**Hand-over: visit to a radio-control components maker**

The customer sells radios, receivers and servo horns for model cars and boats. It wants its own standard-size metal-gear servo to sell with them, 100,000 a year. It will steer hobby models outdoors, in short moves, with dust and drips about.

- **Output at 8.4 V:** 0.44 N·m stalled, 60° in 0.12 s, and 0.10 N·m continuously (0.5 kg on a 20 mm arm). The shortest arm is 10 mm, and the output must stand a stall on it.
- **Travel:** 60° each way, with at most 1° of free play when new.
- **Electrical:** 4.8 to 8.4 V. Pulses come 50 times a second, 0.85 to 2.15 ms long, at 3.3 or 5 V. The 300 mm lead ends in the usual three-way plug: 2.54 mm pitch, supply in the middle, 3 A.
- **Mount:** a 41.2 × 20.3 mm panel opening, entered lead end first. Four 4.5 mm holes on 49 × 10 mm, each open to the end by a 2.6 mm slot. The output stands on the long centreline, 10.4 mm from the middle of the holes, toward the lead.
- **Room:** 30 mm below the mounting face, and 20 mm above it to the output's tip.
- **Horns, already in production:** 25-tooth spline, 5.7 mm over the tips, 5.1 mm at the roots, 90° flanks, at least 3 mm long, M3 screw.
- **Mass:** at most 65 g.
- **Protection:** IP42.
- **Repair:** a stripped gear should be changeable with a screwdriver alone.
- **Cost:** at most US$5 at the factory gate.

The customer has stamping presses, a paint line, lathes, milling, hobbing from module 0.3 up, broaching, injection moulding and board assembly. Its suppliers cover die casting, sintering, metal injection moulding, rubber, springs, motors and bearings.

**Design reasoning**

Heights are from the mounting face, which is also the upper seam.

**1. A stall on the short arm sets the loads**

0.44 N·m on a 10 mm arm pushes the spline's tip sideways with 44 N. The same torque puts 0.44 / 0.0084 = 52 N on the last wheel's teeth, at their 8.4 mm pitch radius.

**2. The motor stands at one end, the potentiometer under the output**

The opening allows a body 40.7 × 19.8 mm. Inside two 1.1 mm walls with their draft, at least 17.2 mm is left for an upright 17 mm motor. A motor lying down would need a right-angle gear pair. A motor under the output would take the place of the potentiometer, which would then need its own gears and add play.

The cost aim picks a brushed motor, a carbon potentiometer and an analog comparator board over a brushless motor with a magnetic encoder and processor.

The motor is wound for 8.4 V with 9 ohms:
- Stall current is 8.4 / 9 = 0.93 A.
- Reversing at speed roughly doubles that to 1.9 A, within the plug's 3 A.

**3. Four stages, because the last wheel can't grow**

The train is 11:50, 11:50, 9:37 and 16:42, or 223:1.
- Speed: 18,600 rpm / 223 = 83 rpm, which is 60° in 0.12 s once up to speed.
- Torque: 3.3 mN·m × 223 × 0.6 = 0.44 N·m, if the train is 60% efficient.

Three equal stages would need 6.1:1 each. The output wheel is already 17.6 mm across in an 18 mm room, so its pinion would shrink to 1.4 mm pitch radius. At module 0.4, even with a profile shift of 0.35, that leaves under 0.3 mm of metal over a 1.5 mm pin.

The first two stages use module 0.3, the customer's finest hob. The slower two use 0.4 for stronger teeth.

**4. A hat-shaped wheel keeps the stack low**

Three compound gears share two 1.5 mm pins, held at both ends. The far pin stands directly above the motor's pinion, on a hood moulded over it. Gear 2's wheel is a hat that drops over this hood, so its teeth run 3 mm lower than a flat wheel's would. With a flat wheel, the gears above would rise by 3 mm and take the spline's tip from 17.2 to 20.2 mm, past the limit.

**5. Metals follow the load**

- **Output gear and wheels 2 and 3: brass.** It turns and hobs quickly, which serves the cost aim.
- **Pinions 2 and 3: 42CrMo4 steel.** The last pinion sees 52 / (0.4 × 2.9 × 0.295) = 152 MPa at its tooth roots. The bar is bought toughened, and the bores aren't ground.
- **Wheel 1: aluminium.** It carries only 2 N at its teeth and weighs about 1 g less than in brass.
- **Motor pinion and pinion 1: brass.** They carry 2 and 9 N.

A pinion can't be hobbed close against a larger wheel, so each compound gear is two pieces. One end of the pinion is turned down through its teeth, 0.06 mm over the wheel's bore. Its cut teeth bite like a knurl.

**6. Free play is spent where it costs least**

Play in an early mesh is divided by the stages after it. The first three wheels therefore have teeth 0.02 mm thinner, to run freely on moulded centres, and the last mesh keeps only 0.02 mm. At the horn the four meshes add 0.01 + 0.05 + 0.12 + 0.14, about 0.3°.

**7. Two ball bearings, one hidden in the wheel**

The bearings are 6 × 10 × 2.5 mm, 6.2 mm apart between centres. The upper one takes 44 × 12.75 / 6.2 = 90 N from the horn, and about 100 N with its share of the tooth force. In a plain plastic bore that would be 7 MPa on a gritty shaft, which soon wears loose.

The lower bearing sits inside the output wheel on a hollow post, so it adds no height, and the potentiometer's shaft passes through it. It can see 90 N too. At the pedestal's foot, above the flare, the bending stress is 90 × 3.55 / 29 = 11 MPa.

The upper bearing is pressed into the top cover and the lower one into the output wheel, 0.01 mm tight. By hand, the gear slides into the upper one and carries the lower one onto its post. A bearing pressed onto the post would cover the edge of gear 1, 1.0 mm below it, and would have to be drawn before that gear could be changed.

The post is moulded 0.03 mm thinner than the bearing's bore, within 0.02 mm. The play of at most 0.05 mm comes to 0.05 × 4.9 / 6.2 = 0.04 mm at the last mesh, or 0.3° at the horn.

**8. Three mouldings on four long screws**

The case is PBT with 30% glass, which holds its size in damp better than nylon. Die-cast aluminium would add an estimated 9 g to a 58 g servo and break the mass limit.

The middle case carries the motor, pins and lower bearing, so one mould sets the lower end of every shaft line. Eight pads in the top cover grip its rim 0.04 mm tight a side and line up the upper bearing and the pins' upper seats. Four 2 × 32 mm screws from below clamp all three mouldings.

Moulded seats grip on flats or ribs. Interference is 0.04 mm a side where a rib or thin wall gives, and 0.015 to 0.02 mm in stiff bosses.

**9. Stops, sensing and drips**

A 2 mm steel pin in the output wheel meets lugs in the cover at 90° each way, well outside the commanded 60°. A nylon key joins the potentiometer to the gear. It fits one way only, so the sensor's middle stays clocked to the stops.

The board lies flat under the motor, 2 mm clear of the steel can, and is soldered to the motor's tabs. Three thin wires plug into it from the potentiometer.

Both seams lap. A rubber grommet seals the lead, and grease fills the gap round the output shaft.

**Making**

- Case mouldings: injection moulded, with drafted walls. The middle case's core rises through the deck to form the hood's room.
- Gears: turned from bar, then hobbed. The output gear also has its spline and keyway broached.
- Key: moulded nylon. Grommet: moulded rubber. Label: die-cut film.
- Board: two copper layers, with the amplifier's parts on the lower face and the potentiometer's socket on the upper.
- Bought: motor, potentiometer, bearings, pins, screws, connectors and lead.

**Assembly**

1. Press the pinions into their wheels and onto the motor shaft. Press the stop pin, key and lower bearing into the output gear, and the upper bearing into the top cover.
2. Press both gear pins into the middle case. From below, fit the potentiometer and motor.
3. Plug in the potentiometer, set the board on its pegs, solder the motor tabs and seat the grommet.
4. Drop on gear 1, then gear 2.
5. Centre the potentiometer with a neutral pulse. Push on the output gear, stop pin away from the train, then drop on gear 3. Grease.
6. Lower the top cover, trim neutral, fit the bottom cover and drive the screws.
7. Test, then stick on the label.

**Check against the brief**

| Target | Verdict |
|---|---|
| 0.44 N·m, 0.12 s per 60° | not shown: the torque has no margin over a guessed 60% efficiency, and the run-up from rest adds to the 0.12 s; both must be measured, and a shortfall needs a stronger motor |
| 0.10 N·m continuous | about 0.2 A and 0.4 W of winding heat; to be tested |
| Stall on a 10 mm arm | missed at the teeth: the brass flanks of the output gear and wheel 3 yield, and both need a harder metal; shaft's neck √(16² + 3 × 21²) = 40 MPa, where half-hard brass yields at about 310; post 11 MPa, where the PBT breaks at about 130; the bearings' static rating is to be checked against 100 N, and repeated stalls tested |
| 60° each way | the stops at 90° leave room for it; the board's end points to be tested |
| 1° free play | 0.3° in the teeth, up to 0.3° at the lower bearing's post, an estimated 0.95° in all, too near the limit to count as met; the play in bores, bearings and key must be added up with its tolerances, then tested |
| Supply, pulses, plug | laid out for them, with a 300 mm lead; board to be tested |
| Opening, holes, output position | sizes met: body 40.7 × 19.8 mm, 4.5 mm holes on 49 × 10 mm with 2.6 mm slots, output 10.4 mm from their middle; tilting it in past the lead's sleeve is tight and to be tested |
| 30 mm below, 20 mm above | met: 27.2 mm with screw heads, 17.2 mm |
| Horn spline and screw | met: 3.3 mm long, of which 2.8 mm has full-height teeth; M3 |
| 65 g | met: 58 g with grease and lead |
| IP42 | to be tested; there are no gaskets |
| Gear change by screwdriver | partly missed: the motor's pinion is pressed on |
| US$5 | not costed; brushed motor, potentiometer, analog board and brass gears serve it, but the cut-out and two harder gears will add to it |
| 100,000 a year | moulding suits it; hobbing time for 800,000 gears a year is to be worked out |

**Weak spots**

Two changes called for below aren't in the model yet: its board still lacks the cut-out, and its output gear and wheel 3 are still brass.

- Gears 1, 2, 3 and the output gear lift out once the top cover is off. A spare output gear comes with its stop pin, key and lower bearing pressed in. The motor's pinion is pressed on, and a screwdriver can't change it. A question for the buyer: may the motor's pinion remain a workshop repair?
- Contact pressure in the last mesh is √(19 × 76,000 / (π × 0.79)), about 760 MPa at a stall. Even half-hard brass yields from about 1.7 × 310 = 530 MPa. The brass flanks will bed in, and play will grow. Wheel 3 fares worse: 23 N on 1.5 mm of face makes about 890 MPa. The output gear and wheel 3 must therefore change to a harder metal, such as the pinions' 42CrMo4. Pinion 3 can't bite into a wheel as hard as itself, so that joint must be worked out anew. Pinion 1 and wheel 2, at roughly 550 MPa, are borderline, and their wear is to be tested.
- Nothing limits the current, so a long stall overheats the motor and could burn someone or start a fire. Protection in a long stall is missed. Before release the board must get a cut-out that switches a stalled motor off, tested from 4.8 to 8.4 V; its parts add to the cost. Its circuit, current limit and delay have to be worked out: it must tell a stall, which draws only 4.8 / 9 = 0.53 A at the lowest supply, from the 0.2 A of continuous work, and let the short peaks of reversing pass.
- The board suits 50 pulses a second, not the faster rates of some radios.

design.py (build123d, millimetres) builds the pieces and their assembly, and ends with product, the parts list, where each made piece names the folder of its shop programs. Its other words: bodies: what moves as one, the first standing still; joins: how the copies of a body hold; joints: a tree, each at 0 in the pose drawn; stops: copies that meet at the end of a range; couples: gears, screws, belts and cables; cables: drawn only; order: each copy with the way it comes from, and how far; show: about six seconds of the product at work; yearly: how many are made in a year; spec: the ratings, loads, sizes and flows of such a product; drives: what moves each axis; tools: tool points with their payload; tolerances: datums, sizes and fits that matter, by piece. Part 1 of 2:

FILE: design.py
"""Standard-size analog RC servo with a four-stage metal gear train."""
import math
from collections import namedtuple

from build123d import *


# Case
LENGTH, WIDTH, HEIGHT, CORNER = 40.7, 19.8, 37.7, 1.2
BOTTOM_H, MIDDLE_H = 5.4, 21.2
WALL_DRAFT, DRAFT, SHUT_DRAFT = 0.5, 1, 3
EDGE, ROOT, LEAD = 0.2, 0.4, 0.2  # radius of outside edges and of inside corners; lead-in chamfer
LAP_PLAY = 0.1  # a side, in both seams
# Moulded seats grip on ribs or flats
CRUSH, SEAT_GAP = 0.04, 0.05  # a side: interference where a rib, a thin wall or nylon gives; the gap between
BEARING_CRUSH, PIN_CRUSH = 0.02, 0.015  # less in a stiff boss: on a ball bearing; on a gear pin or the motor's boss
CRUSH_R, CRUSH_LEAD = 0.3, 0.6  # a round rib, and the taper at its tip
SCREW_X, SCREW_Y = 7.5, 18
SCREW_D, SCREW_L, SCREW_THREAD_L, SCREW_PITCH = 2, 32, 8, 0.6
SCREW_HEAD_D, SCREW_HEAD_H, SCREW_SEAT_D, SCREW_SEAT_H = 3.3, 1.4, 3.6, 0.8
SCREW_HOLE, SCREW_PILOT, HIGH_BOSS_R, LOW_BOSS_R = 2.1, 1.7, 2, 1.9
BOTTOM_Z = SCREW_HEAD_H - SCREW_SEAT_H  # it stands on its screw heads
SEAM_Z = BOTTOM_Z + BOTTOM_H + MIDDLE_H

# Gears: module, teeth, profile shift
Gear = namedtuple("Gear", "module teeth shift backlash")
PRESSURE_ANGLE = 20
FAST_BACKLASH, SLOW_BACKLASH = 0.02, 0.01  # off each gear's teeth
THINNING = 0.02  # more off the first three wheels, which run on moulded centres and grow as their pinions are pressed in
PINION_1, WHEEL_2 = Gear(0.3, 11, 0.35, FAST_BACKLASH), Gear(0.3, 50, -0.2, FAST_BACKLASH + THINNING)
MOTOR_PINION, WHEEL_1 = PINION_1, WHEEL_2  # the finest module that the hobs cut
PINION_2, WHEEL_3 = Gear(0.4, 9, 0.35, SLOW_BACKLASH), Gear(0.4, 37, -0.35, SLOW_BACKLASH + THINNING)
PINION_3, OUTPUT_WHEEL = Gear(0.4, 16, 0, SLOW_BACKLASH), Gear(0.4, 42, 0, SLOW_BACKLASH)
SPLINE_TEETH, SPLINE_D, SPLINE_ROOT_D = 25, 5.7, 5.1  # the maker's 25T servo horn spline, 90 degree flanks

# Shaft lines along y; the motor stands under the far pin. The moulds are corrected until their seats lie within 0.02.
OUTPUT_Y = 10.4
MIDDLE_Y = OUTPUT_Y - OUTPUT_WHEEL.module * (OUTPUT_WHEEL.teeth + PINION_3.teeth) / 2
FAR_Y = MIDDLE_Y - WHEEL_3.module * (WHEEL_3.teeth + PINION_2.teeth) / 2

# Gear train; each _Z is a height above the upper seam
END_PLAY, HEAD_ROOM, BREAK = 0.1, 0.2, 0.1  # beside each gear; between a cover and what it shuts in; broken edge
TIGHT, PRESS, SLIP = 0.01, 0.06, 0.01  # interference on a plain pin and the lower bearing; of teeth that bite into a wheel; play at a bearing's ring
PIN_D, MIDDLE_PIN_L, FAR_PIN_L, MIDDLE_PIN_Z, FAR_PIN_Z = 1.5, 12, 6, -1.7, 4.2
FAST_BORE, SLOW_BORE = 1.52, 1.515  # run on the hardened pins, in grease; the small pinions' bores close more as they are pressed in
STUB_RELIEF_D, STUB_RELIEF_L = 1.7, 1.3  # the wheel squeezes gear 1's brass stub, so its bore stands clear of the pin there
WHEEL_1_Z, WHEEL_1_H, WHEEL_1_BORE, PINION_1_L = 1.2, 1, 3.4, 3
WHEEL_2_Z, WHEEL_2_H, WHEEL_2_BORE, PINION_2_L = 2.8, 1.1, 3.8, 3.2
HAT_D, HAT_H = 10.2, 4.1
HAT_ROOM_D, HAT_ROOM_H = 7.4, 3
WHEEL_3_H, WHEEL_3_BORE, PINION_3_L = 1.5, 6.6, 4.7
PINION_2_Z = WHEEL_2_Z + HAT_ROOM_H
TRAIN_TOP_Z = PINION_2_Z + PINION_2_L
MOTOR_PINION_Z, MOTOR_PINION_L = 1, 1.6

# Output gear, from the wheel's underside
OUTPUT_Z, OUTPUT_WHEEL_H, OUTPUT_L = 3.2, 4, 14
SHOULDER_D, SHOULDER_TOP, JOURNAL_TOP = 7, 6.1, 9.8  # the journal fills the cover's hole to its top; grease in that gap keeps drips out
NECK_D, NECK_START, SPLINE_L, SPLINE_CHAMFER = 5, 10.2, 3.3, 0.25
HORN_THREAD, HORN_PITCH, HORN_THREAD_L, HORN_HOLE_L = 3, 0.5, 5, 6.5  # M3 horn screw, in a blind hole
BEARING_BORE, BEARING_D, BEARING_H, INNER_RING_D = 6, 10, 2.5, 7.2  # MR106
BEARING_SEAT, JOURNAL_D = BEARING_D - TIGHT, BEARING_BORE - SLIP  # N6, g6: the lower bearing is pressed into the gear, which slides into the upper one
RELIEF_D, RELIEF_H = 8.4, 0.15  # keeps a seat's floor off the inner ring
KEY_D, KEY_START, KEY_H, KEY_HOLE_TOP = 4.5, 2.8, 2.3, 5.7
KEYWAY_W, KEYWAY_R, KEY_RIB_Y = 1.5, 2.8, 0.7
STOP_PIN_D, STOP_PIN_L, STOP_PIN_R, STOP_PIN_OUT = 2, 5, 6.5, 2.1
STOP_PIN_IN = STOP_PIN_L - STOP_PIN_OUT  # between its hole's floor and the cover it can't get out
UPPER_BEARING_Z = OUTPUT_Z + SHOULDER_TOP + END_PLAY
SEAT_TOP_Z = UPPER_BEARING_Z + BEARING_H

# Top cover, from the upper seam
TOP_WALL, TOP_LAP = 1, 0.8  # the wall stands further in than the rebate's pads, so that the core draws
REGISTER_W, REGISTER_X, REGISTER_Y = 4, 4, 13.6  # eight pads in the rebate grip the middle case's rim
FRAME_Z = HEIGHT - BOTTOM_H - MIDDLE_H
SKIRT_H, STEP_IN, SHOULDER_Z, DECK_Z = 8.4, 0.45, 8.8, 10.8
DRUM_R, DECK_W, DECK_END_Y, DECK_CORNER = 9.75, 18.1, -13.9, 0.8
FRAME_START_Y, PIN_CAP_R = -1.4, 2
LABEL_W, LABEL_L, LABEL_Y, LABEL_T, LABEL_CORNER, LABEL_PLAY = 15.8, 10.2, -7.5, 0.2, 0.5, 0.15
LABEL_Z = FRAME_Z - 0.25
CURVED_STEP_R, CURVED_STEP_Z = 5.9, 10.5
BOSS_D, BOSS_Z, CROWN_D, CROWN_Z, SHAFT_HOLE = 13.1, 12.2, 11.3, 13, 6.2
EAR_SPAN, EAR_W, EAR_T, EAR_CORNER = 54.6, 18.4, 2.6, 1.2
MOUNT_X, MOUNT_Y, MOUNT_D, MOUNT_SLOT, MOUNT_CHAMFER = 10, 49, 4.5, 2.6, 0.3  # standard servo mount, 49 x 10
RIB_W, RIB_H = 1.3, 1.3
LOW_CEILING_Z, CEILING_Z, DECK_WALL, WHEEL_ROOM_R = 7.6, 9.6, 1.05, 9
LUG_X, LUG_L, PIN_BOSS_D, PILOT_TOP_Z = 5.4, 2, 3.8, 7.2

# Middle case, from the upper seam
MIDDLE_WALL = 1.1
RIM_H, RIM_W, FLOOR_Z, UNDER_Z = 0.7, 0.9, 0.2, -0.9
WAIST_Z = -6  # the screw holes narrow to here from both ends
HOOD_R, HOOD_ROOM_R, HOOD_ROOF_Z, HOOD_TOP_Z, HOOD_MOUTH = 3.4, 2.25, 3.1, 4.1, 0.9
FAR_BOSS_FLAT = 1.35  # gear 1 passes it on its way down the middle pin
PEDESTAL_D, PEDESTAL_FLARE, POST_HOLE, POST_AF, BUSH_BOSS_D = 6.8, 0.7, 3.3, 5.8, 7.6
POST_PLAY = 0.015  # a side: the lower bearing lifts off its post with the output gear
RIB_T, PARTITION_H, GUIDE_H, GUIDE_L = 1.1, 9, 3, 7
BOARD_RIB_X, BOARD_RIB_T, PEG_X, PEG_D = 6.4, 1.4, 7.4, 0.9  # two ribs seat the board, and their pegs locate it

# Bottom cover, from its bottom face
CHAMFER_H, CHAMFER_IN, BOTTOM_CORNER = 2.3, 1.8, 0.6
BOTTOM_WALL, BOTTOM_FLOOR, LIP_IN, LIP_H = 1.75, 1.5, 0.95, 0.8
DIMPLE_D, DIMPLE_H = 3, 0.2  # round the gate's scar
LEDGE_X, LEDGE_Y = 7.1, (-1.2, 13.5)  # under the board's edges
PROP_D, PROP_HOLE = 5, 2.6  # behind the motor

# Motor, from its front face
MOTOR_Z, MOTOR_D, CAN_L, MOTOR_BOSS_D, MOTOR_BOSS_H = -2.4, 17, 16, 6, 1.4
MOTOR_SHAFT_D, MOTOR_HOLE_X, MOTOR_HOLE_D, MOTOR_TAIL_D, MOTOR_TAIL_H = 1.5, 5, 1.6, 4.6, 1.5
CAP_H, STANDOFF_H, STANDOFF_D = 1.2, 0.8, 3.4  # nylon end cap; the board rests on its two bosses, 2 clear of the steel
MOTOR_L = CAN_L + CAP_H + STANDOFF_H
TAB_X, TAB_W, TAB_T, TAB_L = 6, 1.5, 0.3, 2
MOTOR_PINION_BORE = MOTOR_SHAFT_D - 2 * TIGHT  # H7, on the motor's h6 shaft

# Potentiometer, from the face that lies on its seat
POT_W, POT_H, POT_BUSH_D, POT_BUSH_H, POT_SHAFT_D, POT_FLAT = 9.6, 5.5, 5, 2.5, 3, 0.8
POT_Z = UNDER_Z - POT_BUSH_H - END_PLAY  # its bush ends under the gear deck, and leaves the post's root whole
POT_PITCH, POT_TAG_Y, POT_TAG_L, POT_WIRE_D = 2.5, 4, 2, 0.8
POT_SCREW_Y, POT_SCREW_L, POT_WASHER_D, POT_BOSS_D = 3.5, 5, 6.4, 4
POT_PINCH = 0.2  # the boss is this much shorter, so that the screw's head seats on the potentiometer

# The potentiometer's plug and socket, JST ZH, on the board's inner face
SOCKET_X, SOCKET_Y, SOCKET_PITCH, SOCKET_HOLE = 3.5, 5.5, 1.5, 0.7
SOCKET_W, SOCKET_T, SOCKET_H, SOCKET_WALL, SOCKET_FLOOR, MATED_H = 6, 3.5, 4.5, 0.5, 1, 5.8
SOCKET_PIN_D, SOCKET_PIN_L, SOCKET_KEY_W = 0.5, 2.7, 1
LOOP_X, LOOP_Y, LOOP_R = -2.5, -0.8, 2.8  # the wires' slack lies on the board, beside the socket

# Board, parts side down
BOARD_W, BOARD_L, BOARD_T, BOARD_CORNER, BOARD_HOLE = 15.6, 31.2, 1, 1, 4.8
BOARD_NOTCH = PEG_D + 2 * LAP_PLAY
LEAD_PAD_Y, LEAD_PAD_PITCH, LEAD_HOLE, TAB_SLOT_W, TAB_SLOT_L = 13.4, 2, 0.8, 0.7, 2.1
BOARD_Z = SEAM_Z + MOTOR_Z - MOTOR_L - BOARD_T  # its underside, above the floor

# Lead, grommet (width, height) and plug
WIRE_D, WIRE_PITCH = 1.2, 1.2
LEAD_Z = BOARD_Z - WIRE_D / 2
COLLAR, COLLAR_L, SLEEVE, SLEEVE_TIP, GROMMET_L = (7, 3.8), 1.5, (6.4, 3.3), (5.3, 2.6), 6.5
GROMMET_NECK, NOTCH, FLANGE_L = (5.7, 2.9), (5.4, 2.6), 1  # the notch squeezes the rubber onto the lead by 14 to 18%
PLUG_W, PLUG_L, PLUG_T, PLUG_PITCH = 7.9, 14, 2.6, 2.54  # JR servo plug, for 0.64 square pins
PLUG_Y, SPLIT_L = 58, 7  # the lead is drawn short of its 300 mm

UP = (Align.CENTER, Align.CENTER, Align.MIN)
DOWN = (Align.CENTER, Align.CENTER, Align.MAX)
SCREWS = [(sx * SCREW_X, sy * SCREW_Y) for sx in (-1, 1) for sy in (-1, 1)]


def above(z):
    """A sketch plane for a feature that rises from z."""
    return Plane.XY.offset(z)


def lean(height, taper=WALL_DRAFT):
    """How far a drafted wall moves in over a height."""
    return height * math.tan(math.radians(taper))


def outline(inset=0, corner=CORNER):
    """The case in plan, set in on all sides."""
    with BuildSketch() as plan:
        RectangleRounded(WIDTH - 2 * inset, LENGTH - 2 * inset, corner)
    return plan.sketch


def disc(y, radius, x=0):
    """A circle in plan."""
    with BuildSketch() as plan:
        with Locations((x, y)):
            Circle(radius)
    return plan.sketch


def flatted_disc(y, radius, flat):
    """A circle in plan that is cut off toward +y, so far from its centre."""
    with BuildSketch() as plan:
        add(disc(y, radius))
        with Locations((0, y + flat + radius)):
            Rectangle(2 * radius, 2 * radius, mode=Mode.SUBTRACT)
    return plan.sketch


def panel(width, y0, y1, corner, x=0):
    """A rounded rectangle in plan, from y0 to y1."""
    with BuildSketch() as plan:
        with Locations((x, (y0 + y1) / 2)):
            RectangleRounded(width, abs(y1 - y0), corner)
    return plan.sketch


def pad(plan, z0, z1, taper=DRAFT, edge=0):
    """A drafted extrusion from z0 to z1, up or down, with the edges of its far face rounded."""
    way = 1 if z1 > z0 else -1
    with BuildPart() as feature:
        with BuildSketch(above(z0)):
            add(plan)
        extrude(amount=z1 - z0)
        if taper:
            draft(feature.faces().sort_by(Axis.Z)[1:-1], above(z0), way * taper)
        if edge:
            fillet(feature.faces().sort_by(Axis.Z)[-1 if way > 0 else 0].edges(), edge)
    return feature.part


def room(inset, boss, mouth, floor, taper=WALL_DRAFT, root=ROOT):
    """A room of the case, to be cut away: it leaves the walls, and a screw boss that fills each corner."""
    boss_r = boss + lean(abs(floor - mouth), taper)
    with BuildPart() as hollow:
        add(pad(outline(inset), mouth, floor, taper))
        with GridLocations(2 * (SCREW_X + boss_r), 2 * (SCREW_Y + boss_r), 2, 2):
            add(pad(panel(4 * boss_r, -2 * boss_r, 2 * boss_r, boss_r), floor, mouth, taper), mode=Mode.SUBTRACT)
        if root:
            mouth_face = hollow.faces().sort_by(Axis.Z)[0 if floor > mouth else -1]
            fillet(hollow.edges() - mouth_face.edges(), root)
    return hollow.part


def half_section(points):
    """The section of a round piece, as (radius, z) points, ready to revolve about z."""
    with BuildSketch(Plane.XZ) as section:
        with BuildLine():
            Polyline(*points, close=True)
        make_face()
    return section.sketch


def socket(diameter, mouth, floor, lead=LEAD):
    """A round hole from mouth to floor along z, with a lead-in chamfer, to be cut away."""
    r, way = diameter / 2, math.copysign(1, floor - mouth)
    with BuildPart() as hole:
        revolve(half_section([(0, mouth), (r + lead, mouth), (r, mouth + way * lead), (r, floor), (0, floor)]), Axis.Z)
    return hole.part


def gripping_socket(diameter, flats, mouth, floor, lead=LEAD, crush=PIN_CRUSH):
    """A moulded seat along z that holds a round part between flats, with a lead-in, to be cut away."""
    grip, bore = diameter / 2 - crush, diameter / 2 + SEAT_GAP
    with BuildPart() as hole:
        with BuildSketch(above(mouth)):
            Circle(bore)
            RegularPolygon(grip, flats, major_radius=False, rotation=90 + 180 / flats, mode=Mode.INTERSECT)
        extrude(amount=floor - mouth)
        cone = mouth + math.copysign(lead + SEAT_GAP + 2 * crush, floor - mouth)
        revolve(half_section([(0, mouth), (bore + lead, mouth), (grip - crush, cone), (0, cone)]), Axis.Z)
    return hole.part


def pin_socket(mouth, floor):
    """A gear pin's seat, between three flats."""
    return gripping_socket(PIN_D, 3, mouth, floor, BREAK)


def crush_rib(foot, tip):
    """A round rib along z that tapers away toward its tip."""
    full = tip + math.copysign(CRUSH_LEAD, foot - tip)
    with BuildPart() as rib:
        revolve(half_section([(0, foot), (CRUSH_R, foot), (CRUSH_R, full), (CRUSH_R / 2, tip), (0, tip)]), Axis.Z)
    return rib.part


def drill_point(diameter, angle=118):
    """The length of a drill's point."""
    return diameter / 2 / math.tan(math.radians(angle / 2))


def drilled(diameter, mouth, depth):
    """A blind hole down from mouth, with the drill's point below its depth, to be cut away."""
    r, floor = diameter / 2, mouth - depth
    with BuildPart() as hole:
        revolve(half_section([(0, mouth), (r, mouth), (r, floor), (0, floor - drill_point(diameter))]), Axis.Z)
    return hole.part


def tip_r(gear):
    return gear.module * (gear.teeth / 2 + gear.shift + 1)


def root_r(gear):
    return gear.module * (gear.teeth / 2 + gear.shift - 1.25)


def tooth_gaps(gear):
    """The involute gaps of a spur gear that has a tooth on +x."""
    angle, pitch_r = math.radians(PRESSURE_ANGLE), gear.module * gear.teeth / 2
    base_r, outer = pitch_r * math.cos(angle), tip_r(gear) + 0.05 * gear.module
    gap = gear.module * (math.pi / 2 - 2 * gear.shift * math.tan(angle)) + gear.backlash

    def flank(r, side):
        roll = math.acos(min(base_r / r, 1))
        half = gap / (2 * pitch_r) + (math.tan(roll) - roll) - (math.tan(angle) - angle)
        return r * math.cos(half), side * r * math.sin(half)

    foot = max(base_r, root_r(gear))
    with BuildSketch() as one:
        with BuildLine():
            for side in (-1, 1):
                ThreePointArc(flank(foot, side), flank(0.6 * foot + 0.4 * outer, side), flank(outer, side))
                if foot > root_r(gear):
                    Line(flank(root_r(gear), side), flank(foot, side))
            Line(flank(root_r(gear), -1), flank(root_r(gear), 1))
            Polyline(flank(outer, -1), (outer + gear.module, 0), flank(outer, 1))
        make_face()
    with BuildSketch() as gaps:
        with PolarLocations(0, gear.teeth, start_angle=180 / gear.teeth):
            add(one.sketch)
    return gaps.sketch


def top_rebate():
    """The room for the middle case's rim, to be cut away; it leaves eight pads, each with a lead-in."""
    grip = TOP_LAP + LAP_PLAY + CRUSH
    with BuildPart() as rebate:
        add(pad(outline(TOP_LAP, CORNER / 2), 0, RIM_H, WALL_DRAFT))
        with GridLocations(WIDTH, 2 * REGISTER_Y, 2, 2):
            Box(REGISTER_W, REGISTER_W, RIM_H, align=UP, mode=Mode.SUBTRACT)
        with GridLocations(2 * REGISTER_X, LENGTH, 2, 2):
            Box(REGISTER_W, REGISTER_W, RIM_H, align=UP, mode=Mode.SUBTRACT)
        add(pad(outline(grip, CORNER / 2), 0, RIM_H, SHUT_DRAFT))
        add(pad(outline(TOP_LAP, CORNER / 2), 0, LEAD, 40))
    return rebate.part


def make_top_cover():
    with BuildPart() as cover:
        # Skirt, stepped shoulder, and the deck over the gears
        add(pad(outline(), 0, SKIRT_H, WALL_DRAFT, 1.5 * EDGE))
        add(pad(outline(STEP_IN, CORNER - STEP_IN + EDGE), LOW_CEILING_Z, SHOULDER_Z, edge=EDGE))
        add(pad(disc(OUTPUT_Y, DRUM_R), LOW_CEILING_Z, DECK_Z, edge=EDGE))
        add(pad(panel(DECK_W, LABEL_Y, OUTPUT_Y, DECK_CORNER), LOW_CEILING_Z, DECK_Z, edge=EDGE))
        add(pad(panel(DECK_W, DECK_END_Y, FRAME_START_Y, DECK_CORNER), LOW_CEILING_Z, FRAME_Z, edge=EDGE))
        add(pad(disc(FAR_Y, CURVED_STEP_R), LOW_CEILING_Z, CURVED_STEP_Z, edge=EDGE))
        add(pad(disc(MIDDLE_Y, PIN_CAP_R), CEILING_Z, FRAME_Z, edge=EDGE))
        add(pad(disc(OUTPUT_Y, BOSS_D / 2), DECK_Z, BOSS_Z, edge=EDGE))
        add(pad(disc(OUTPUT_Y, CROWN_D / 2), BOSS_Z, CROWN_Z, edge=EDGE))
        label_end = LABEL_L / 2 + LABEL_PLAY
        recess = panel(LABEL_W + 2 * LABEL_PLAY, LABEL_Y - label_end, LABEL_Y + label_end, LABEL_CORNER)
        add(pad(recess, FRAME_Z, LABEL_Z), mode=Mode.SUBTRACT)

        # Ears, each with a sloping rib and two slotted holes
        add(pad(panel(EAR_W, -EAR_SPAN / 2, EAR_SPAN / 2, EAR_CORNER), 0, EAR_T, edge=EDGE))
        rib_tip, rib_root = EAR_SPAN / 2 - 2 * EDGE, LENGTH / 2 - EDGE
        with BuildSketch(Plane.YZ):
            Polygon((-rib_tip, EAR_T), (rib_tip, EAR_T), (rib_root, EAR_T + RIB_H), (-rib_root, EAR_T + RIB_H), align=None)
        extrude(amount=RIB_W / 2, both=True)
        with GridLocations(MOUNT_X, MOUNT_Y, 2, 2):
            add(socket(MOUNT_D, EAR_T, 0, MOUNT_CHAMFER), mode=Mode.SUBTRACT)
        with GridLocations(MOUNT_X, MOUNT_Y + MOUNT_D, 2, 2):
            Box(MOUNT_SLOT, MOUNT_D, EAR_T, align=UP, mode=Mode.SUBTRACT)

        # The room for the gears; two lugs in it stop the pin at 90 degrees each way
        add(top_rebate(), mode=Mode.SUBTRACT)
        add(room(TOP_WALL + lean(RIM_H), HIGH_BOSS_R, RIM_H, LOW_CEILING_Z), mode=Mode.SUBTRACT)
        add(pad(disc(OUTPUT_Y, WHEEL_ROOM_R), RIM_H, LOW_CEILING_Z, WALL_DRAFT, ROOT), mode=Mode.SUBTRACT)
        add(pad(disc(OUTPUT_Y, DRUM_R - DECK_WALL), LOW_CEILING_Z - ROOT, CEILING_Z, edge=ROOT), mode=Mode.SUBTRACT)
        under_deck = panel(DECK_W - 2 * DECK_WALL, DECK_END_Y + DECK_WALL, OUTPUT_Y, DECK_CORNER)
        add(pad(under_deck, LOW_CEILING_Z, CEILING_Z, edge=ROOT), mode=Mode.SUBTRACT)
        lug_face, lug_w = OUTPUT_Y - STOP_PIN_D / 2, DECK_W / 2 - LUG_X
        with GridLocations(2 * LUG_X + lug_w, 0, 2, 1):
            add(pad(panel(lug_w, lug_face - LUG_L, lug_face, EDGE), CEILING_Z, LOW_CEILING_Z, WALL_DRAFT))
        add(pad(disc(FAR_Y, CURVED_STEP_R - DECK_WALL), LOW_CEILING_Z, CURVED_STEP_Z - DECK_WALL, edge=ROOT), mode=Mode.SUBTRACT)

        # Sockets for the gear pins, seat for the upper bearing, pilots for the screws
        for y, pin_top, play in ((MIDDLE_Y, MIDDLE_PIN_Z + MIDDLE_PIN_L, END_PLAY), (FAR_Y, FAR_PIN_Z + FAR_PIN_L, HEAD_ROOM)):
            add(pad(disc(y, PIN_BOSS_D / 2), CEILING_Z, TRAIN_TOP_Z + play))
            with Locations((0, y)):
                add(pin_socket(TRAIN_TOP_Z + play, pin_top + END_PLAY), mode=Mode.SUBTRACT)
        with Locations((0, OUTPUT_Y)):
            add(gripping_socket(BEARING_D, 8, CEILING_Z, SEAT_TOP_Z, crush=BEARING_CRUSH), mode=Mode.SUBTRACT)
        with Locations((0, OUTPUT_Y, SEAT_TOP_Z)):
            Cylinder(RELIEF_D / 2, RELIEF_H, align=UP, mode=Mode.SUBTRACT)
            Cylinder(SHAFT_HOLE / 2, BEARING_H, align=UP, mode=Mode.SUBTRACT)
        with Locations(*SCREWS):
            add(socket(SCREW_PILOT, RIM_H, PILOT_TOP_Z), mode=Mode.SUBTRACT)
    return cover.part


def make_middle_case():
    rebate_z = LIP_H - MIDDLE_H
    with BuildPart() as case:
        # Walls, the rim that enters the top cover, and the gear deck inside it
        add(pad(outline(), -MIDDLE_H, 0, WALL_DRAFT))
        add(pad(outline(TOP_LAP + LAP_PLAY, CORNER / 2), 0, RIM_H, SHUT_DRAFT, EDGE / 2))
        add(room(TOP_LAP + LAP_PLAY + RIM_W, HIGH_BOSS_R, RIM_H, FLOOR_Z, DRAFT), mode=Mode.SUBTRACT)

        # Lower compartment, and the rebate for the bottom cover's lip
        add(pad(outline(LIP_IN - LAP_PLAY, CORNER / 2), -MIDDLE_H, rebate_z, WALL_DRAFT), mode=Mode.SUBTRACT)
        add(room(MIDDLE_WALL, LOW_BOSS_R, rebate_z, UNDER_Z), mode=Mode.SUBTRACT)
        with Locations(*SCREWS):
            for mouth in (rebate_z, RIM_H):
                add(pad(disc(0, SCREW_HOLE / 2 + lean(abs(mouth - WAIST_Z))), mouth, WAIST_Z, WALL_DRAFT), mode=Mode.SUBTRACT)
        with Locations((0, LENGTH / 2, LEAD_Z - SEAM_Z)):
            Box(NOTCH[0], 2 * BOTTOM_WALL, NOTCH[1], mode=Mode.SUBTRACT)

        # Motor pocket: four ribs grip the can, a ring centres its boss, two pegs in its face holes take the torque
        add(pad(cross_rib(MIDDLE_Y), UNDER_Z, UNDER_Z - PARTITION_H, WALL_DRAFT))
        with Locations((0, FAR_Y)), PolarLocations(MOTOR_D / 2 - CRUSH + CRUSH_R, 4):
            add(crush_rib(UNDER_Z, UNDER_Z - PARTITION_H + LEAD))
        add(pad(disc(FAR_Y, MOTOR_BOSS_D / 2 + MIDDLE_WALL), UNDER_Z, MOTOR_Z))
        for side in (-1, 1):
            add(pad(disc(FAR_Y, MOTOR_HOLE_D - EDGE, side * MOTOR_HOLE_X), UNDER_Z, MOTOR_Z))
            add(pad(disc(FAR_Y, MOTOR_HOLE_D / 2 - LAP_PLAY, side * MOTOR_HOLE_X), MOTOR_Z, MOTOR_Z - 1, SHUT_DRAFT, EDGE))
        with Locations((0, FAR_Y)):
            add(gripping_socket(MOTOR_BOSS_D, 6, MOTOR_Z, UNDER_Z), mode=Mode.SUBTRACT)

        # Hood over the motor's pinion, open toward gear 1; it carries the far pin
        add(pad(flatted_disc(FAR_Y, HOOD_R, HOOD_MOUTH), FLOOR_Z, HOOD_TOP_Z))
        add(pinion_room(), mode=Mode.SUBTRACT)
        add(pad(flatted_disc(FAR_Y, PIN_BOSS_D / 2, FAR_BOSS_FLAT), HOOD_ROOF_Z, PINION_2_Z - END_PLAY, WALL_DRAFT))
        with Locations((0, FAR_Y)):
            add(pin_socket(PINION_2_Z - END_PLAY, FAR_PIN_Z), mode=Mode.SUBTRACT)

        # Post for the lower bearing, with eight lands, on a flared pedestal
        flare, post_top = PEDESTAL_D / 2 + PEDESTAL_FLARE, OUTPUT_Z + BEARING_H - END_PLAY
        with Locations((0, OUTPUT_Y)):
            with Locations((0, 0, FLOOR_Z)):
                Cone(flare, PEDESTAL_D / 2, PEDESTAL_FLARE, align=UP)
            add(bearing_post(post_top))
        add(pad(disc(OUTPUT_Y, PEDESTAL_D / 2), FLOOR_Z + PEDESTAL_FLARE, OUTPUT_Z, WALL_DRAFT))

        # The potentiometer's seat under it: a boss, braced to the walls and the partition by crossed ribs
        add(pad(disc(OUTPUT_Y, BUSH_BOSS_D / 2), UNDER_Z, POT_Z))
        add(pad(cross_rib(OUTPUT_Y), UNDER_Z, POT_Z, WALL_DRAFT))
        add(pad(panel(RIB_T, MIDDLE_Y, (LENGTH - MIDDLE_WALL) / 2, EDGE), UNDER_Z, POT_Z, WALL_DRAFT))
        add(pad(disc(POT_SCREW_Y, POT_BOSS_D / 2), UNDER_Z, POT_Z - POT_H + POT_PINCH))
        with Locations((0, POT_SCREW_Y)):
            add(socket(SCREW_PILOT, POT_Z - POT_H + POT_PINCH, UNDER_Z), mode=Mode.SUBTRACT)
        with Locations((0, OUTPUT_Y)):
            add(socket(POT_BUSH_D + LAP_PLAY, POT_Z, UNDER_Z), mode=Mode.SUBTRACT)
        add(pad(disc(OUTPUT_Y, POST_HOLE / 2 + lean(post_top - UNDER_Z)), UNDER_Z, post_top, WALL_DRAFT), mode=Mode.SUBTRACT)

        # Guides beside the potentiometer, and the ribs and pegs that carry the board
        guide_x, wall_x = POT_W / 2 + LAP_PLAY + RIB_T / 2, (WIDTH - MIDDLE_WALL) / 2
        for side in (-1, 1):
            guide = panel(RIB_T, OUTPUT_Y - GUIDE_L / 2, OUTPUT_Y + GUIDE_L / 2, 0.3, side * guide_x)
            add(pad(guide, UNDER_Z, POT_Z - GUIDE_H, WALL_DRAFT, EDGE))
            for inner, thick, end in ((guide_x, RIB_T, POT_Z - GUIDE_H + EDGE), (BOARD_RIB_X - lean(MIDDLE_H), BOARD_RIB_T, rebate_z)):
                rib = panel(wall_x - inner, OUTPUT_Y - thick / 2, OUTPUT_Y + thick / 2, 0.3, side * (inner + wall_x) / 2)
                add(pad(rib, UNDER_Z, end, WALL_DRAFT))
            add(pad(disc(OUTPUT_Y, PEG_D / 2, side * PEG_X), rebate_z, -MIDDLE_H, DRAFT, 1.5 * EDGE))

        # Boss for the middle pin
        add(pad(disc(MIDDLE_Y, PIN_BOSS_D / 2), FLOOR_Z, WHEEL_1_Z - END_PLAY))
        add(pad(disc(MIDDLE_Y, PIN_BOSS_D / 2), UNDER_Z, MOTOR_Z))
        with Locations((0, MIDDLE_Y)):
            add(pin_socket(WHEEL_1_Z - END_PLAY, MIDDLE_PIN_Z), mode=Mode.SUBTRACT)
    return case.part


def cross_rib(y):
    """A rib of the middle case from wall to wall, in plan."""
    return panel(WIDTH - MIDDLE_WALL, y - RIB_T / 2, y + RIB_T / 2, EDGE)


def bearing_post(top):
    """An octagon whose corners are rounded off to lands, on which the bearing's bore slides."""
    land, lead = BEARING_BORE / 2 - POST_PLAY, 1.5 * LEAD
    with BuildPart() as post:
        revolve(half_section([(0, OUTPUT_Z), (land, OUTPUT_Z), (land, top - lead), (land - lead, top), (0, top)]), Axis.Z)
        with BuildSketch(above(OUTPUT_Z)):
            RegularPolygon(POST_AF / 2, 8, major_radius=False)
        extrude(amount=BEARING_H, mode=Mode.INTERSECT)
    return post.part


def pinion_room():
    """The room under the hood, which the mould's core forms through the deck."""
    return pad(disc(FAR_Y, HOOD_ROOM_R + lean(HOOD_ROOF_Z - UNDER_Z, SHUT_DRAFT)), UNDER_Z, HOOD_ROOF_Z, SHUT_DRAFT)


def make_bottom_cover():
    lip_top, ledge_top = BOTTOM_H + LIP_H, BOARD_Z - BOTTOM_Z - HEAD_ROOM
    with BuildPart() as hollow:
        with Locations((0, 0, BOTTOM_FLOOR)):
            Box(WIDTH - BOTTOM_WALL, LENGTH - BOTTOM_WALL, BOTTOM_H, align=UP)
        chamfer(hollow.edges().group_by(Axis.Z)[0], CHAMFER_IN)
        add(room(BOTTOM_WALL, LOW_BOSS_R, lip_top, BOTTOM_FLOOR, DRAFT), mode=Mode.INTERSECT)
    with BuildPart() as cover:
        # Chamfered pan, and the lip that enters the middle case
        add(pad(outline(), BOTTOM_H, CHAMFER_H))
        wall_foot = lean(BOTTOM_H - CHAMFER_H, DRAFT)
        loft([above(0) * outline(CHAMFER_IN, BOTTOM_CORNER), above(CHAMFER_H) * outline(wall_foot, CORNER - wall_foot)])
        add(pad(outline(LIP_IN, CORNER / 2), BOTTOM_H, lip_top, SHUT_DRAFT, EDGE / 2))

        # Room, with a sloping foot behind the chamfer, and ledges for the board
        add(hollow.part, mode=Mode.SUBTRACT)
        for y in LEDGE_Y:
            for side in (-1, 1):
                add(pad(panel(BOTTOM_WALL, y - RIB_T / 2, y + RIB_T / 2, 0.3, side * (LEDGE_X + BOTTOM_WALL / 2)), BOTTOM_FLOOR, ledge_top, WALL_DRAFT))

        # A lead-in inside the lip for the board's edges, and a hollow prop behind the motor
        inside, lead = WIDTH / 2 - BOTTOM_WALL, 1.5 * LEAD
        with BuildSketch(Plane.XZ):
            Polygon((-inside + lead, lip_top - 2 * lead), (inside - lead, lip_top - 2 * lead), (inside + lead, lip_top), (-inside - lead, lip_top), align=None)
        extrude(amount=BOARD_L / 2, both=True, mode=Mode.SUBTRACT)
        prop_top = SEAM_Z + MOTOR_Z - MOTOR_L - MOTOR_TAIL_H - END_PLAY - BOTTOM_Z
        add(pad(disc(FAR_Y, PROP_D / 2), BOTTOM_FLOOR, prop_top, edge=EDGE))
        add(pad(disc(FAR_Y, PROP_HOLE / 2), prop_top, BOTTOM_FLOOR), mode=Mode.SUBTRACT)

        # Screw holes and seats, the grommet's notch, and the dimple in the bottom face
        with Locations(*SCREWS):
            Cylinder(SCREW_HOLE / 2, lip_top, align=UP, mode=Mode.SUBTRACT)
            Cylinder(SCREW_SEAT_D / 2, SCREW_SEAT_H, align=UP, mode=Mode.SUBTRACT)
        with Locations((0, LENGTH / 2, LEAD_Z - BOTTOM_Z - NOTCH[1] / 2)):
            Box(NOTCH[0], 3 * BOTTOM_WALL, BOTTOM_H, align=UP, mode=Mode.SUBTRACT)
        add(pad(disc(0, DIMPLE_D / 2), 0, DIMPLE_H, 30), mode=Mode.SUBTRACT)
    return cover.part


def make_label():
    with BuildPart() as label:
        with BuildSketch():
            RectangleRounded(LABEL_W, LABEL_L, LABEL_CORNER)
        extrude(amount=LABEL_T)
    return label.part


def grommet_section(size, z):
    with BuildSketch(above(z)) as section:
        RectangleRounded(*size, 0.5)
    return section.sketch


def lead_passage():
    """The flat lead's way through the grommet."""
    with BuildPart() as passage:
        with BuildSketch(above(-BOTTOM_WALL - FLANGE_L)):
            SlotCenterToCenter(2 * WIRE_PITCH, WIRE_D)
        extrude(amount=FLANGE_L + BOTTOM_WALL + GROMMET_L)
    return passage.part


def make_grommet():
    """Along z from the case's outer face: flange inside, neck in the wall, collar and tapered sleeve outside."""
    with BuildPart() as grommet:
        extrude(grommet_section(COLLAR, -BOTTOM_WALL), -FLANGE_L)
        extrude(grommet_section(GROMMET_NECK, 0), -BOTTOM_WALL)
        extrude(grommet_section(COLLAR, 0), COLLAR_L)
        loft([grommet_section(SLEEVE, COLLAR_L), grommet_section(SLEEVE_TIP, GROMMET_L)])
        fillet(grommet.faces().sort_by(Axis.Z)[-1].edges(), 1.5 * EDGE)
        add(lead_passage(), mode=Mode.SUBTRACT)
    return grommet.part


def output_profile():
    """The output gear's outside, from the spline's tip down to the wheel's underside."""
    spline, neck, journal, shoulder, wheel = SPLINE_D / 2, NECK_D / 2, JOURNAL_D / 2, SHOULDER_D / 2, tip_r(OUTPUT_WHEEL)
    foot = OUTPUT_L - SPLINE_L
    return [(spline - SPLINE_CHAMFER, OUTPUT_L), (spline, OUTPUT_L - SPLINE_CHAMFER), (spline, foot + SPLINE_CHAMFER),
            (spline - SPLINE_CHAMFER, foot), (neck, foot), (neck, NECK_START), (journal, JOURNAL_TOP), (journal, SHOULDER_TOP),
            (shoulder - BREAK, SHOULDER_TOP), (shoulder, SHOULDER_TOP - BREAK), (shoulder, OUTPUT_WHEEL_H),
            (wheel - LEAD, OUTPUT_WHEEL_H), (wheel, OUTPUT_WHEEL_H - LEAD), (wheel, 0)]


def recess_profile():
    """The lower bearing's seat in the output wheel, from its mouth inward."""
    seat, floor = BEARING_SEAT / 2, BEARING_H + RELIEF_H
    return [(seat + LEAD, 0), (seat, LEAD), (seat, BEARING_H), (RELIEF_D / 2, BEARING_H), (RELIEF_D / 2, floor), (KEY_D / 2, floor)]


def spline_outline():
    """Root and tip of each tooth in turn; the flanks run on to a point just outside the turned blank."""
    root, half = SPLINE_ROOT_D / 2, math.pi / SPLINE_TEETH
    tip = root / (math.cos(half) - math.sin(half))
    return [(-r * math.sin(k * half), r * math.cos(k * half)) for k, r in enumerate((root, tip) * SPLINE_TEETH)]


def make_output_gear():
    with BuildPart() as gear:
        revolve(half_section([(0, OUTPUT_L), *output_profile(), *recess_profile(), (KEY_D / 2, KEY_HOLE_TOP), (0, KEY_HOLE_TOP)]), Axis.Z)
        add(drilled(HORN_THREAD - HORN_PITCH, OUTPUT_L, HORN_HOLE_L), mode=Mode.SUBTRACT)
        add(socket(HORN_THREAD, OUTPUT_L, OUTPUT_L - HORN_THREAD_L, BREAK), mode=Mode.SUBTRACT)
        extrude(tooth_gaps(OUTPUT_WHEEL), OUTPUT_WHEEL_H, mode=Mode.SUBTRACT)
        with BuildSketch(above(OUTPUT_L - SPLINE_L)):
            Circle(SPLINE_D)
            Polygon(*spline_outline(), align=None, mode=Mode.SUBTRACT)
        extrude(amount=SPLINE_L, mode=Mode.SUBTRACT)
        with BuildSketch():
            Rectangle(KEYWAY_R, KEYWAY_W, align=(Align.MIN, Align.CENTER))  # clocks the potentiometer's key to the stop pin
        extrude(amount=KEY_START + KEY_H, mode=Mode.SUBTRACT)
        with Locations((0, STOP_PIN_R)):
            add(drilled(STOP_PIN_D - TIGHT, OUTPUT_WHEEL_H, STOP_PIN_IN), mode=Mode.SUBTRACT)
    return gear.part


def flat_wheel(gear, thick, bore):
    """A plain toothed disc; the chamfer on top of its bore leads the pinion in."""
    with BuildPart() as wheel:
        Cylinder(tip_r(gear), thick, align=UP)
        add(socket(bore, thick, 0, BREAK), mode=Mode.SUBTRACT)
        extrude(tooth_gaps(gear), thick, mode=Mode.SUBTRACT)
    return wheel.part


def make_gear_1_wheel():
    return flat_wheel(WHEEL_1, WHEEL_1_H, WHEEL_1_BORE)


def make_gear_3_wheel():
    return flat_wheel(WHEEL_3, WHEEL_3_H, WHEEL_3_BORE)


def make_gear_2_wheel():
    """Hat-shaped, so that it covers the hood over the motor's pinion."""
    with BuildPart() as wheel:
        Cylinder(tip_r(WHEEL_2), WHEEL_2_H, align=UP)
        Cylinder(HAT_D / 2, HAT_H, align=UP)
        chamfer(wheel.edges().group_by(Axis.Z)[-1], LEAD)
        add(socket(HAT_ROOM_D, 0, HAT_ROOM_H), mode=Mode.SUBTRACT)
        add(socket(WHEEL_2_BORE, HAT_H, HAT_ROOM_H, BREAK), mode=Mode.SUBTRACT)
        extrude(tooth_gaps(WHEEL_2), WHEEL_2_H, mode=Mode.SUBTRACT)
    return wheel.part


def pinion_profile(gear, length, wheel_bore, wheel_thick):
    """A pinion's outside, from the end that is turned down through its teeth to bite into the wheel."""
    stub, tip = (wheel_bore + PRESS) / 2, tip_r(gear)
    return [(stub - BREAK, 0), (stub, BREAK), (stub, wheel_thick), (tip, wheel_thick), (tip, length)]


def stub_pinion(gear, length, bore, wheel_bore, wheel_thick):
    with BuildPart() as pinion:
        revolve(half_section([(0, 0), *pinion_profile(gear, length, wheel_bore, wheel_thick), (0, length)]), Axis.Z)
        add(socket(bore, 0, length, BREAK), mode=Mode.SUBTRACT)
        extrude(tooth_gaps(gear), length, mode=Mode.SUBTRACT)
    return pinion.part


def make_gear_1_pinion():
    with BuildPart() as pinion:
        add(stub_pinion(PINION_1, PINION_1_L, FAST_BORE, WHEEL_1_BORE, WHEEL_1_H))
        add(socket(STUB_RELIEF_D, 0, STUB_RELIEF_L, BREAK), mode=Mode.SUBTRACT)
    return pinion.part


def make_gear_2_pinion():
    return stub_pinion(PINION_2, PINION_2_L, FAST_BORE, WHEEL_2_BORE, HAT_H - HAT_ROOM_H)


def make_gear_3_pinion():
    return stub_pinion(PINION_3, PINION_3_L, SLOW_BORE, WHEEL_3_BORE, WHEEL_3_H)


def make_motor_pinion():
    with BuildPart() as pinion:
        Cylinder(tip_r(MOTOR_PINION), MOTOR_PINION_L, align=UP)
        add(socket(MOTOR_PINION_BORE, 0, MOTOR_PINION_L, BREAK), mode=Mode.SUBTRACT)
        extrude(tooth_gaps(MOTOR_PINION), MOTOR_PINION_L, mode=Mode.SUBTRACT)
    return pinion.part


def make_pot_key():
    """Couples the potentiometer's shaft to the output gear. Its nose and its D-shaped hole each fit one way only."""
    rib_in = CRUSH_R - CRUSH
    with BuildPart() as key:
        with BuildSketch():
            Circle(KEY_D / 2 + CRUSH)
            RegularPolygon(KEY_D / 2 - SEAT_GAP, 8, major_radius=False, mode=Mode.INTERSECT)
            Rectangle(KEYWAY_R - SEAT_GAP, KEYWAY_W - 2 * SEAT_GAP, align=(Align.MIN, Align.CENTER))
        extrude(amount=KEY_H)
        chamfer(key.edges().group_by(Axis.Z)[-1], LEAD)
        with BuildSketch():
            add(flatted_disc(0, POT_SHAFT_D / 2 + SEAT_GAP, POT_FLAT + SEAT_GAP), rotation=-90)
        extrude(amount=KEY_H, mode=Mode.SUBTRACT)

        # Ribs take up the play: beside the nose; on the flat and opposite it
        with Locations((KEYWAY_R - CRUSH_R - 2 * SEAT_GAP, 0)), GridLocations(0, KEYWAY_W - 2 * rib_in, 1, 2):
            add(crush_rib(0, KEY_H - LEAD))
        with Locations((POT_FLAT + rib_in, KEY_RIB_Y), (POT_FLAT + rib_in, -KEY_RIB_Y), (-POT_SHAFT_D / 2 - rib_in, 0)):
            add(crush_rib(KEY_H - LEAD, 0))
    return key.part


def make_board():
    """Seen from its parts' side, which faces down, so that x runs the other way."""
    with BuildPart() as board:
        with BuildSketch():
            RectangleRounded(BOARD_W, BOARD_L, BOARD_CORNER)
            with Locations((0, OUTPUT_Y)), GridLocations(2 * PEG_X + BOARD_NOTCH, 0, 2, 1):
                SlotCenterToCenter(BOARD_NOTCH, BOARD_NOTCH, mode=Mode.SUBTRACT)
            with Locations((0, FAR_Y)):
                Circle(BOARD_HOLE / 2, mode=Mode.SUBTRACT)
                with GridLocations(2 * TAB_X, 0, 2, 1):
                    SlotOverall(TAB_SLOT_L, TAB_SLOT_W, rotation=90, mode=Mode.SUBTRACT)
            for spot, pitch, hole in (((0, LEAD_PAD_Y), LEAD_PAD_PITCH, LEAD_HOLE), ((-SOCKET_X, SOCKET_Y), SOCKET_PITCH, SOCKET_HOLE)):
                with Locations(spot), GridLocations(pitch, 0, 3, 1):
                    Circle(hole / 2, mode=Mode.SUBTRACT)
        extrude(amount=BOARD_T)
    return board.part


# Bought parts


def make_motor_can():
    with BuildPart() as can:
        Cylinder(MOTOR_D / 2, CAN_L, align=DOWN)
        fillet(can.edges().group_by(Axis.Z)[-1], 0.7)
        Cylinder(MOTOR_BOSS_D / 2, MOTOR_BOSS_H, align=UP)
        with GridLocations(2 * MOTOR_HOLE_X, 0, 2, 1):
            Cylinder(MOTOR_HOLE_D / 2, 1.5, align=DOWN, mode=Mode.SUBTRACT)
        Cylinder(MOTOR_SHAFT_D / 2 + 0.02, 2 * MOTOR_L, mode=Mode.SUBTRACT)
    return can.part


def make_motor_cap():
    """From the can's rear end: the nylon brush holder, with the rear bearing and a boss round each tab."""
    rear = CAP_H + STANDOFF_H
    with BuildPart() as cap:
        Cylinder(MOTOR_D / 2, CAP_H, align=DOWN)
        Cylinder(MOTOR_TAIL_D / 2, rear + MOTOR_TAIL_H, align=DOWN)
        chamfer(cap.edges().group_by(Axis.Z)[0], 1.5 * LEAD)
        with GridLocations(2 * TAB_X, 0, 2, 1):
            Cylinder(STANDOFF_D / 2, rear, align=DOWN)
        with Locations((0, 0, -CAP_H)), GridLocations(2 * TAB_X, 0, 2, 1):
            Box(TAB_T, TAB_W, STANDOFF_H, align=DOWN, mode=Mode.SUBTRACT)
        Cylinder(MOTOR_SHAFT_D / 2 + 0.02, rear + MOTOR_TAIL_H, align=DOWN, mode=Mode.SUBTRACT)
    return cap.part


def make_motor_tab():
    with BuildPart() as tab:
        Box(TAB_T, TAB_W, STANDOFF_H + TAB_L, align=DOWN)
    return tab.part


def make_motor_rotor():
    """The shaft's rear end lies open, and stands on the anvil while the pinion is pressed on."""
    rear, front = -MOTOR_L - MOTOR_TAIL_H, MOTOR_PINION_Z + MOTOR_PINION_L - MOTOR_Z
    with BuildPart() as shaft:
        with Locations((0, 0, rear)):
            Cylinder(MOTOR_SHAFT_D / 2, front - rear, align=UP)
        chamfer(shaft.edges().group_by(Axis.Z)[-1], BREAK)
    return shaft.part


def make_pot_body():
    with BuildPart() as pot:
        with BuildSketch():
            RectangleRounded(POT_W, POT_W, 0.8)
        extrude(amount=-POT_H)
        Cylinder(POT_BUSH_D / 2, POT_BUSH_H, align=UP)
        chamfer(pot.edges().group_by(Axis.Z)[-1], LEAD)
        Cylinder(POT_SHAFT_D / 2 + 0.02, 2 * POT_BUSH_H, mode=Mode.SUBTRACT)
        with Locations((0, POT_TAG_Y, -POT_H)), GridLocations(POT_PITCH, 0, 3, 1):
            Box(1, TAB_T, POT_TAG_L, align=DOWN)
    return pot.part

def make_pot_shaft():
    """Its one flat faces +y as built here, and +x in the assembly, at the middle of its travel."""
    flat_z = OUTPUT_Z + KEY_START - END_PLAY - POT_Z
    tip, lead = flat_z + KEY_H, 2 * LEAD
    with BuildPart() as shaft:
        with Locations((0, 0, -POT_BUSH_H)):
            Cylinder(POT_SHAFT_D / 2, POT_BUSH_H + tip, align=UP)
        chamfer(shaft.edges().group_by(Axis.Z)[-1], lead)
        with BuildSketch(Plane.YZ):
            Polygon((POT_FLAT, flat_z), (POT_SHAFT_D, flat_z), (POT_SHAFT_D, tip), (POT_FLAT - lead, tip), (POT_FLAT, tip - lead), align=None)
        extrude(amount=POT_SHAFT_D, both=True, mode=Mode.SUBTRACT)
    return shaft.part


def pot_plug_outline(play=0):
    """The plug's housing in plan, with the key on one side."""
    with BuildSketch() as plan:
        Rectangle(SOCKET_W - 2 * SOCKET_WALL + 2 * play, SOCKET_T - 2 * SOCKET_WALL + 2 * play)
        Rectangle(SOCKET_KEY_W + 2 * play, SOCKET_T / 2, align=(Align.CENTER, Align.MIN))
    return plan.sketch


def make_pot_socket():
    with BuildPart() as header:
        Box(SOCKET_W, SOCKET_T, SOCKET_H, align=UP)
        extrude(above(SOCKET_FLOOR) * pot_plug_outline(SLIP), SOCKET_H, mode=Mode.SUBTRACT)
        with GridLocations(SOCKET_PITCH, 0, 3, 1):
            Cylinder(SOCKET_PIN_D / 2, SOCKET_PIN_L, align=DOWN)
            Cylinder(SOCKET_PIN_D / 2, SOCKET_FLOOR + SOCKET_PIN_L, align=UP)
    return header.part


def make_pot_plug():
    with BuildPart() as plug:
        extrude(pot_plug_outline(), MATED_H - SOCKET_FLOOR)
        chamfer(plug.edges().group_by(Axis.Z)[0], LEAD)
        with GridLocations(SOCKET_PITCH, 0, 3, 1):
            Cylinder(SOCKET_PIN_D / 2 - TIGHT, MATED_H, align=UP, mode=Mode.SUBTRACT)
        with Locations((0, 0, MATED_H - SOCKET_FLOOR)), GridLocations(SOCKET_PITCH, 0, 3, 1):
            Box(POT_WIRE_D + EDGE, POT_WIRE_D + EDGE, SOCKET_FLOOR, align=DOWN, mode=Mode.SUBTRACT)
    return plug.part


def make_inner_ring():
    with BuildPart() as ring:
        Cylinder(INNER_RING_D / 2, BEARING_H, align=UP)
        Cylinder(BEARING_BORE / 2, BEARING_H, align=UP, mode=Mode.SUBTRACT)
        chamfer(ring.edges().filter_by(GeomType.CIRCLE).group_by(SortBy.RADIUS)[0], BREAK)
    return ring.part


def make_outer_ring():
    """With the balls and cage as a plain band."""
    inner, race, outer = INNER_RING_D / 2 + 0.02, RELIEF_D / 2 + LEAD, BEARING_D / 2
    lower = [(inner, LEAD), (race, LEAD), (race, 0), (outer - BREAK, 0), (outer, BREAK)]
    with BuildPart() as ring:
        revolve(half_section(lower + [(r, BEARING_H - z) for r, z in reversed(lower)]), Axis.Z)
    return ring.part


def dowel(diameter, length):
    with BuildPart() as pin:
        Cylinder(diameter / 2, length, align=UP)
        chamfer(pin.edges().filter_by(GeomType.CIRCLE), BREAK)
    return pin.part


def make_middle_pin():
    return dowel(PIN_D, MIDDLE_PIN_L)


def make_far_pin():
    return dowel(PIN_D, FAR_PIN_L)


def make_stop_pin():
    return dowel(STOP_PIN_D, STOP_PIN_L)


def cross_head_screw(length, washer_d=0):
    with BuildPart() as screw:
        Cylinder(SCREW_HEAD_D / 2, SCREW_HEAD_H, align=UP)
        fillet(screw.edges().group_by(Axis.Z)[-1], 0.8)
        Cylinder(SCREW_D / 2, length, align=DOWN)
        chamfer(screw.edges().group_by(Axis.Z)[0], 2 * LEAD)
        if washer_d:
            Cylinder(washer_d / 2, 0.5, align=UP)
        for plane in (Plane.XZ, Plane.YZ):
            with BuildSketch(plane):
                Polygon((-0.3, 0.5), (0.3, 0.5), (1.1, SCREW_HEAD_H), (-1.1, SCREW_HEAD_H), align=None)
            extrude(amount=0.25, both=True, mode=Mode.SUBTRACT)
    return screw.part


def make_case_screw():
    return cross_head_screw(SCREW_L)


def make_pot_screw():
    return cross_head_screw(POT_SCREW_L, POT_WASHER_D)


def make_plug():
    """Along x from the wires' end; two bevelled edges key it in the receiver."""
    with BuildPart() as plug:
        Box(PLUG_L, PLUG_W, PLUG_T, align=(Align.MIN, Align.CENTER, Align.MIN))
        chamfer(plug.edges().filter_by(Axis.X).group_by(Axis.Z)[0], 0.6)
        for x, size, deep in ((0, 1.6, 2), (PLUG_L, 0.9, 6)):
            with Locations((x, 0, PLUG_T / 2)), GridLocations(0, PLUG_PITCH, 1, 3):
                Box(2 * deep, size, size, mode=Mode.SUBTRACT)
        with Locations((0.6 * PLUG_L, 0, PLUG_T)), GridLocations(0, PLUG_PITCH, 1, 3):
            Box(4, 1.5, 0.8, mode=Mode.SUBTRACT)  # windows for the contacts' latches
    return plug.part


def on_shaft(y, z, turn=0, over=False):
    """A place on a shaft line, z above the upper seam, turned about it, and upside down if over."""
    return Location((0, y, SEAM_Z + z), (0, 0, turn)) * Location((0, 0, 0), (180 * over, 0, 0))


def gap_toward(gear, angle):
    """The turn that points a gap between two teeth that way."""
    return angle + 180 / gear.teeth


def lead_way(lane):
    """One wire of the flat lead: from its pad, through the grommet and down to the plug."""
    x, inside, tip = lane * WIRE_PITCH, LENGTH / 2 - BOTTOM_WALL - FLANGE_L, LENGTH / 2 + GROMMET_L
    way = [[lane * LEAD_PAD_PITCH, LEAD_PAD_Y, LEAD_Z], [x, inside, LEAD_Z], [x, tip, LEAD_Z],
           [x, PLUG_Y - SPLIT_L, PLUG_T / 2], [lane * PLUG_PITCH, PLUG_Y + 1.5, PLUG_T / 2]]
    return [["case", point, [0, 1, 0]] for point in way]


def pot_wire_way(lane):
    """From a tag of the potentiometer, round a loop of slack and into its plug, which reaches 30 out of the open case."""
    tag_y, low, high = OUTPUT_Y + POT_TAG_Y, BOARD_Z + BOARD_T + POT_WIRE_D, BOARD_Z + BOARD_T + MATED_H
    x, plug_x = LOOP_X + lane * SOCKET_PITCH, SOCKET_X + lane * SOCKET_PITCH
    way = [([lane * POT_PITCH, tag_y, SEAM_Z + POT_Z - POT_H - POT_TAG_L], [0, 0, -1]),
           ([x, tag_y, low + LOOP_R], [0, 0, -1]),
           ([x, tag_y - LOOP_R, low], [0, -1, 0]),
           ([x, LOOP_Y + LOOP_R, low], [0, -1, 0]),
           ([x, LOOP_Y, low + LOOP_R], [0, 0, 1]),
           ([(x + plug_x) / 2, (LOOP_Y + SOCKET_Y) / 2, high + LOOP_R], [1, 1, 0]),
           ([plug_x, SOCKET_Y, high - LEAD], [0, 0, -1])]
    return [["case", point, heading] for point, heading in way]


if __name__ == "__main__":
    inner_ring, outer_ring, case_screw, motor_tab = make_inner_ring(), make_outer_ring(), make_case_screw(), make_motor_tab()
    assembly = Compound(children=[
        Location((0, 0, SEAM_Z)) * make_middle_case(),  # Middle case-1
        Location((0, 0, SEAM_Z)) * make_top_cover(),  # Top cover-1
        Location((0, 0, BOTTOM_Z)) * make_bottom_cover(),  # Bottom cover-1
        Location((0, LABEL_Y, SEAM_Z + LABEL_Z)) * make_label(),  # Label-1
        *[Location((x, y, SCREW_HEAD_H), (180, 0, 0)) * case_screw for x, y in SCREWS],  # Case screw
        on_shaft(OUTPUT_Y, OUTPUT_Z) * make_output_gear(),  # Output gear-1
        on_shaft(OUTPUT_Y + STOP_PIN_R, OUTPUT_Z + OUTPUT_WHEEL_H - STOP_PIN_IN) * make_stop_pin(),  # Stop pin-1
        on_shaft(OUTPUT_Y, OUTPUT_Z + KEY_START) * make_pot_key(),  # Pot key-1
        on_shaft(OUTPUT_Y, OUTPUT_Z) * inner_ring,  # Bearing inner ring-1
        on_shaft(OUTPUT_Y, OUTPUT_Z) * outer_ring,  # Bearing outer ring-1
        on_shaft(OUTPUT_Y, UPPER_BEARING_Z) * inner_ring,  # Bearing inner ring-2
        on_shaft(OUTPUT_Y, UPPER_BEARING_Z) * outer_ring,  # Bearing outer ring-2
        on_shaft(MIDDLE_Y, MIDDLE_PIN_Z) * make_middle_pin(),  # Middle pin-1
        on_shaft(FAR_Y, FAR_PIN_Z) * make_far_pin(),  # Far pin-1
        on_shaft(MIDDLE_Y, TRAIN_TOP_Z, 90, over=True) * make_gear_3_pinion(),  # Gear 3 pinion-1
        on_shaft(MIDDLE_Y, TRAIN_TOP_Z, gap_toward(WHEEL_3, -90), over=True) * make_gear_3_wheel(),  # Gear 3 wheel-1
        on_shaft(FAR_Y, PINION_2_Z, 90) * make_gear_2_pinion(),  # Gear 2 pinion-1
        on_shaft(FAR_Y, WHEEL_2_Z, gap_toward(WHEEL_2, 90)) * make_gear_2_wheel(),  # Gear 2 wheel-1
        on_shaft(MIDDLE_Y, WHEEL_1_Z, -90) * make_gear_1_pinion(),  # Gear 1 pinion-1
        on_shaft(MIDDLE_Y, WHEEL_1_Z, gap_toward(WHEEL_1, -90)) * make_gear_1_wheel(),  # Gear 1 wheel-1
        on_shaft(FAR_Y, MOTOR_PINION_Z, 90) * make_motor_pinion(),  # Motor pinion-1
        on_shaft(FAR_Y, MOTOR_Z) * make_motor_can(),  # Motor can-1
        on_shaft(FAR_Y, MOTOR_Z - CAN_L) * make_motor_cap(),  # Motor end cap-1
        *[Location((x, FAR_Y, SEAM_Z + MOTOR_Z - CAN_L - CAP_H)) * motor_tab for x in (-TAB_X, TAB_X)],  # Motor tab
        on_shaft(FAR_Y, MOTOR_Z) * make_motor_rotor(),  # Motor rotor-1
        on_shaft(OUTPUT_Y, POT_Z) * make_pot_body(),  # Pot body-1
        on_shaft(OUTPUT_Y, POT_Z, -90) * make_pot_shaft(),  # Pot shaft-1
        on_shaft(POT_SCREW_Y, POT_Z - POT_H, over=True) * make_pot_screw(),  # Pot screw-1
        Location((0, 0, BOARD_Z + BOARD_T), (0, 180, 0)) * make_board(),  # Board-1
        Location((SOCKET_X, SOCKET_Y, BOARD_Z + BOARD_T)) * make_pot_socket(),  # Pot socket-1
        Location((SOCKET_X, SOCKET_Y, BOARD_Z + BOARD_T + SOCKET_FLOOR)) * make_pot_plug(),  # Pot plug-1
        Location((0, LENGTH / 2, LEAD_Z), (-90, 0, 0)) * make_grommet(),  # Grommet-1
        Location((0, PLUG_Y, 0), (0, 0, 90)) * make_plug(),  # Plug-1
    ])

CASE = {"material": "PBT-GF30", "finish": "#26252a plastic"}
BRASS = {"material": "brass C360", "finish": "brass"}
# The steel pinions are cut from toughened bar and not hardened, since their bores are too small to grind
STEEL = {"material": "alloy steel 42CrMo4", "finish": "steel"}
GROUND = {"material": "hardened steel, 60 HRC", "finish": "ground steel"}
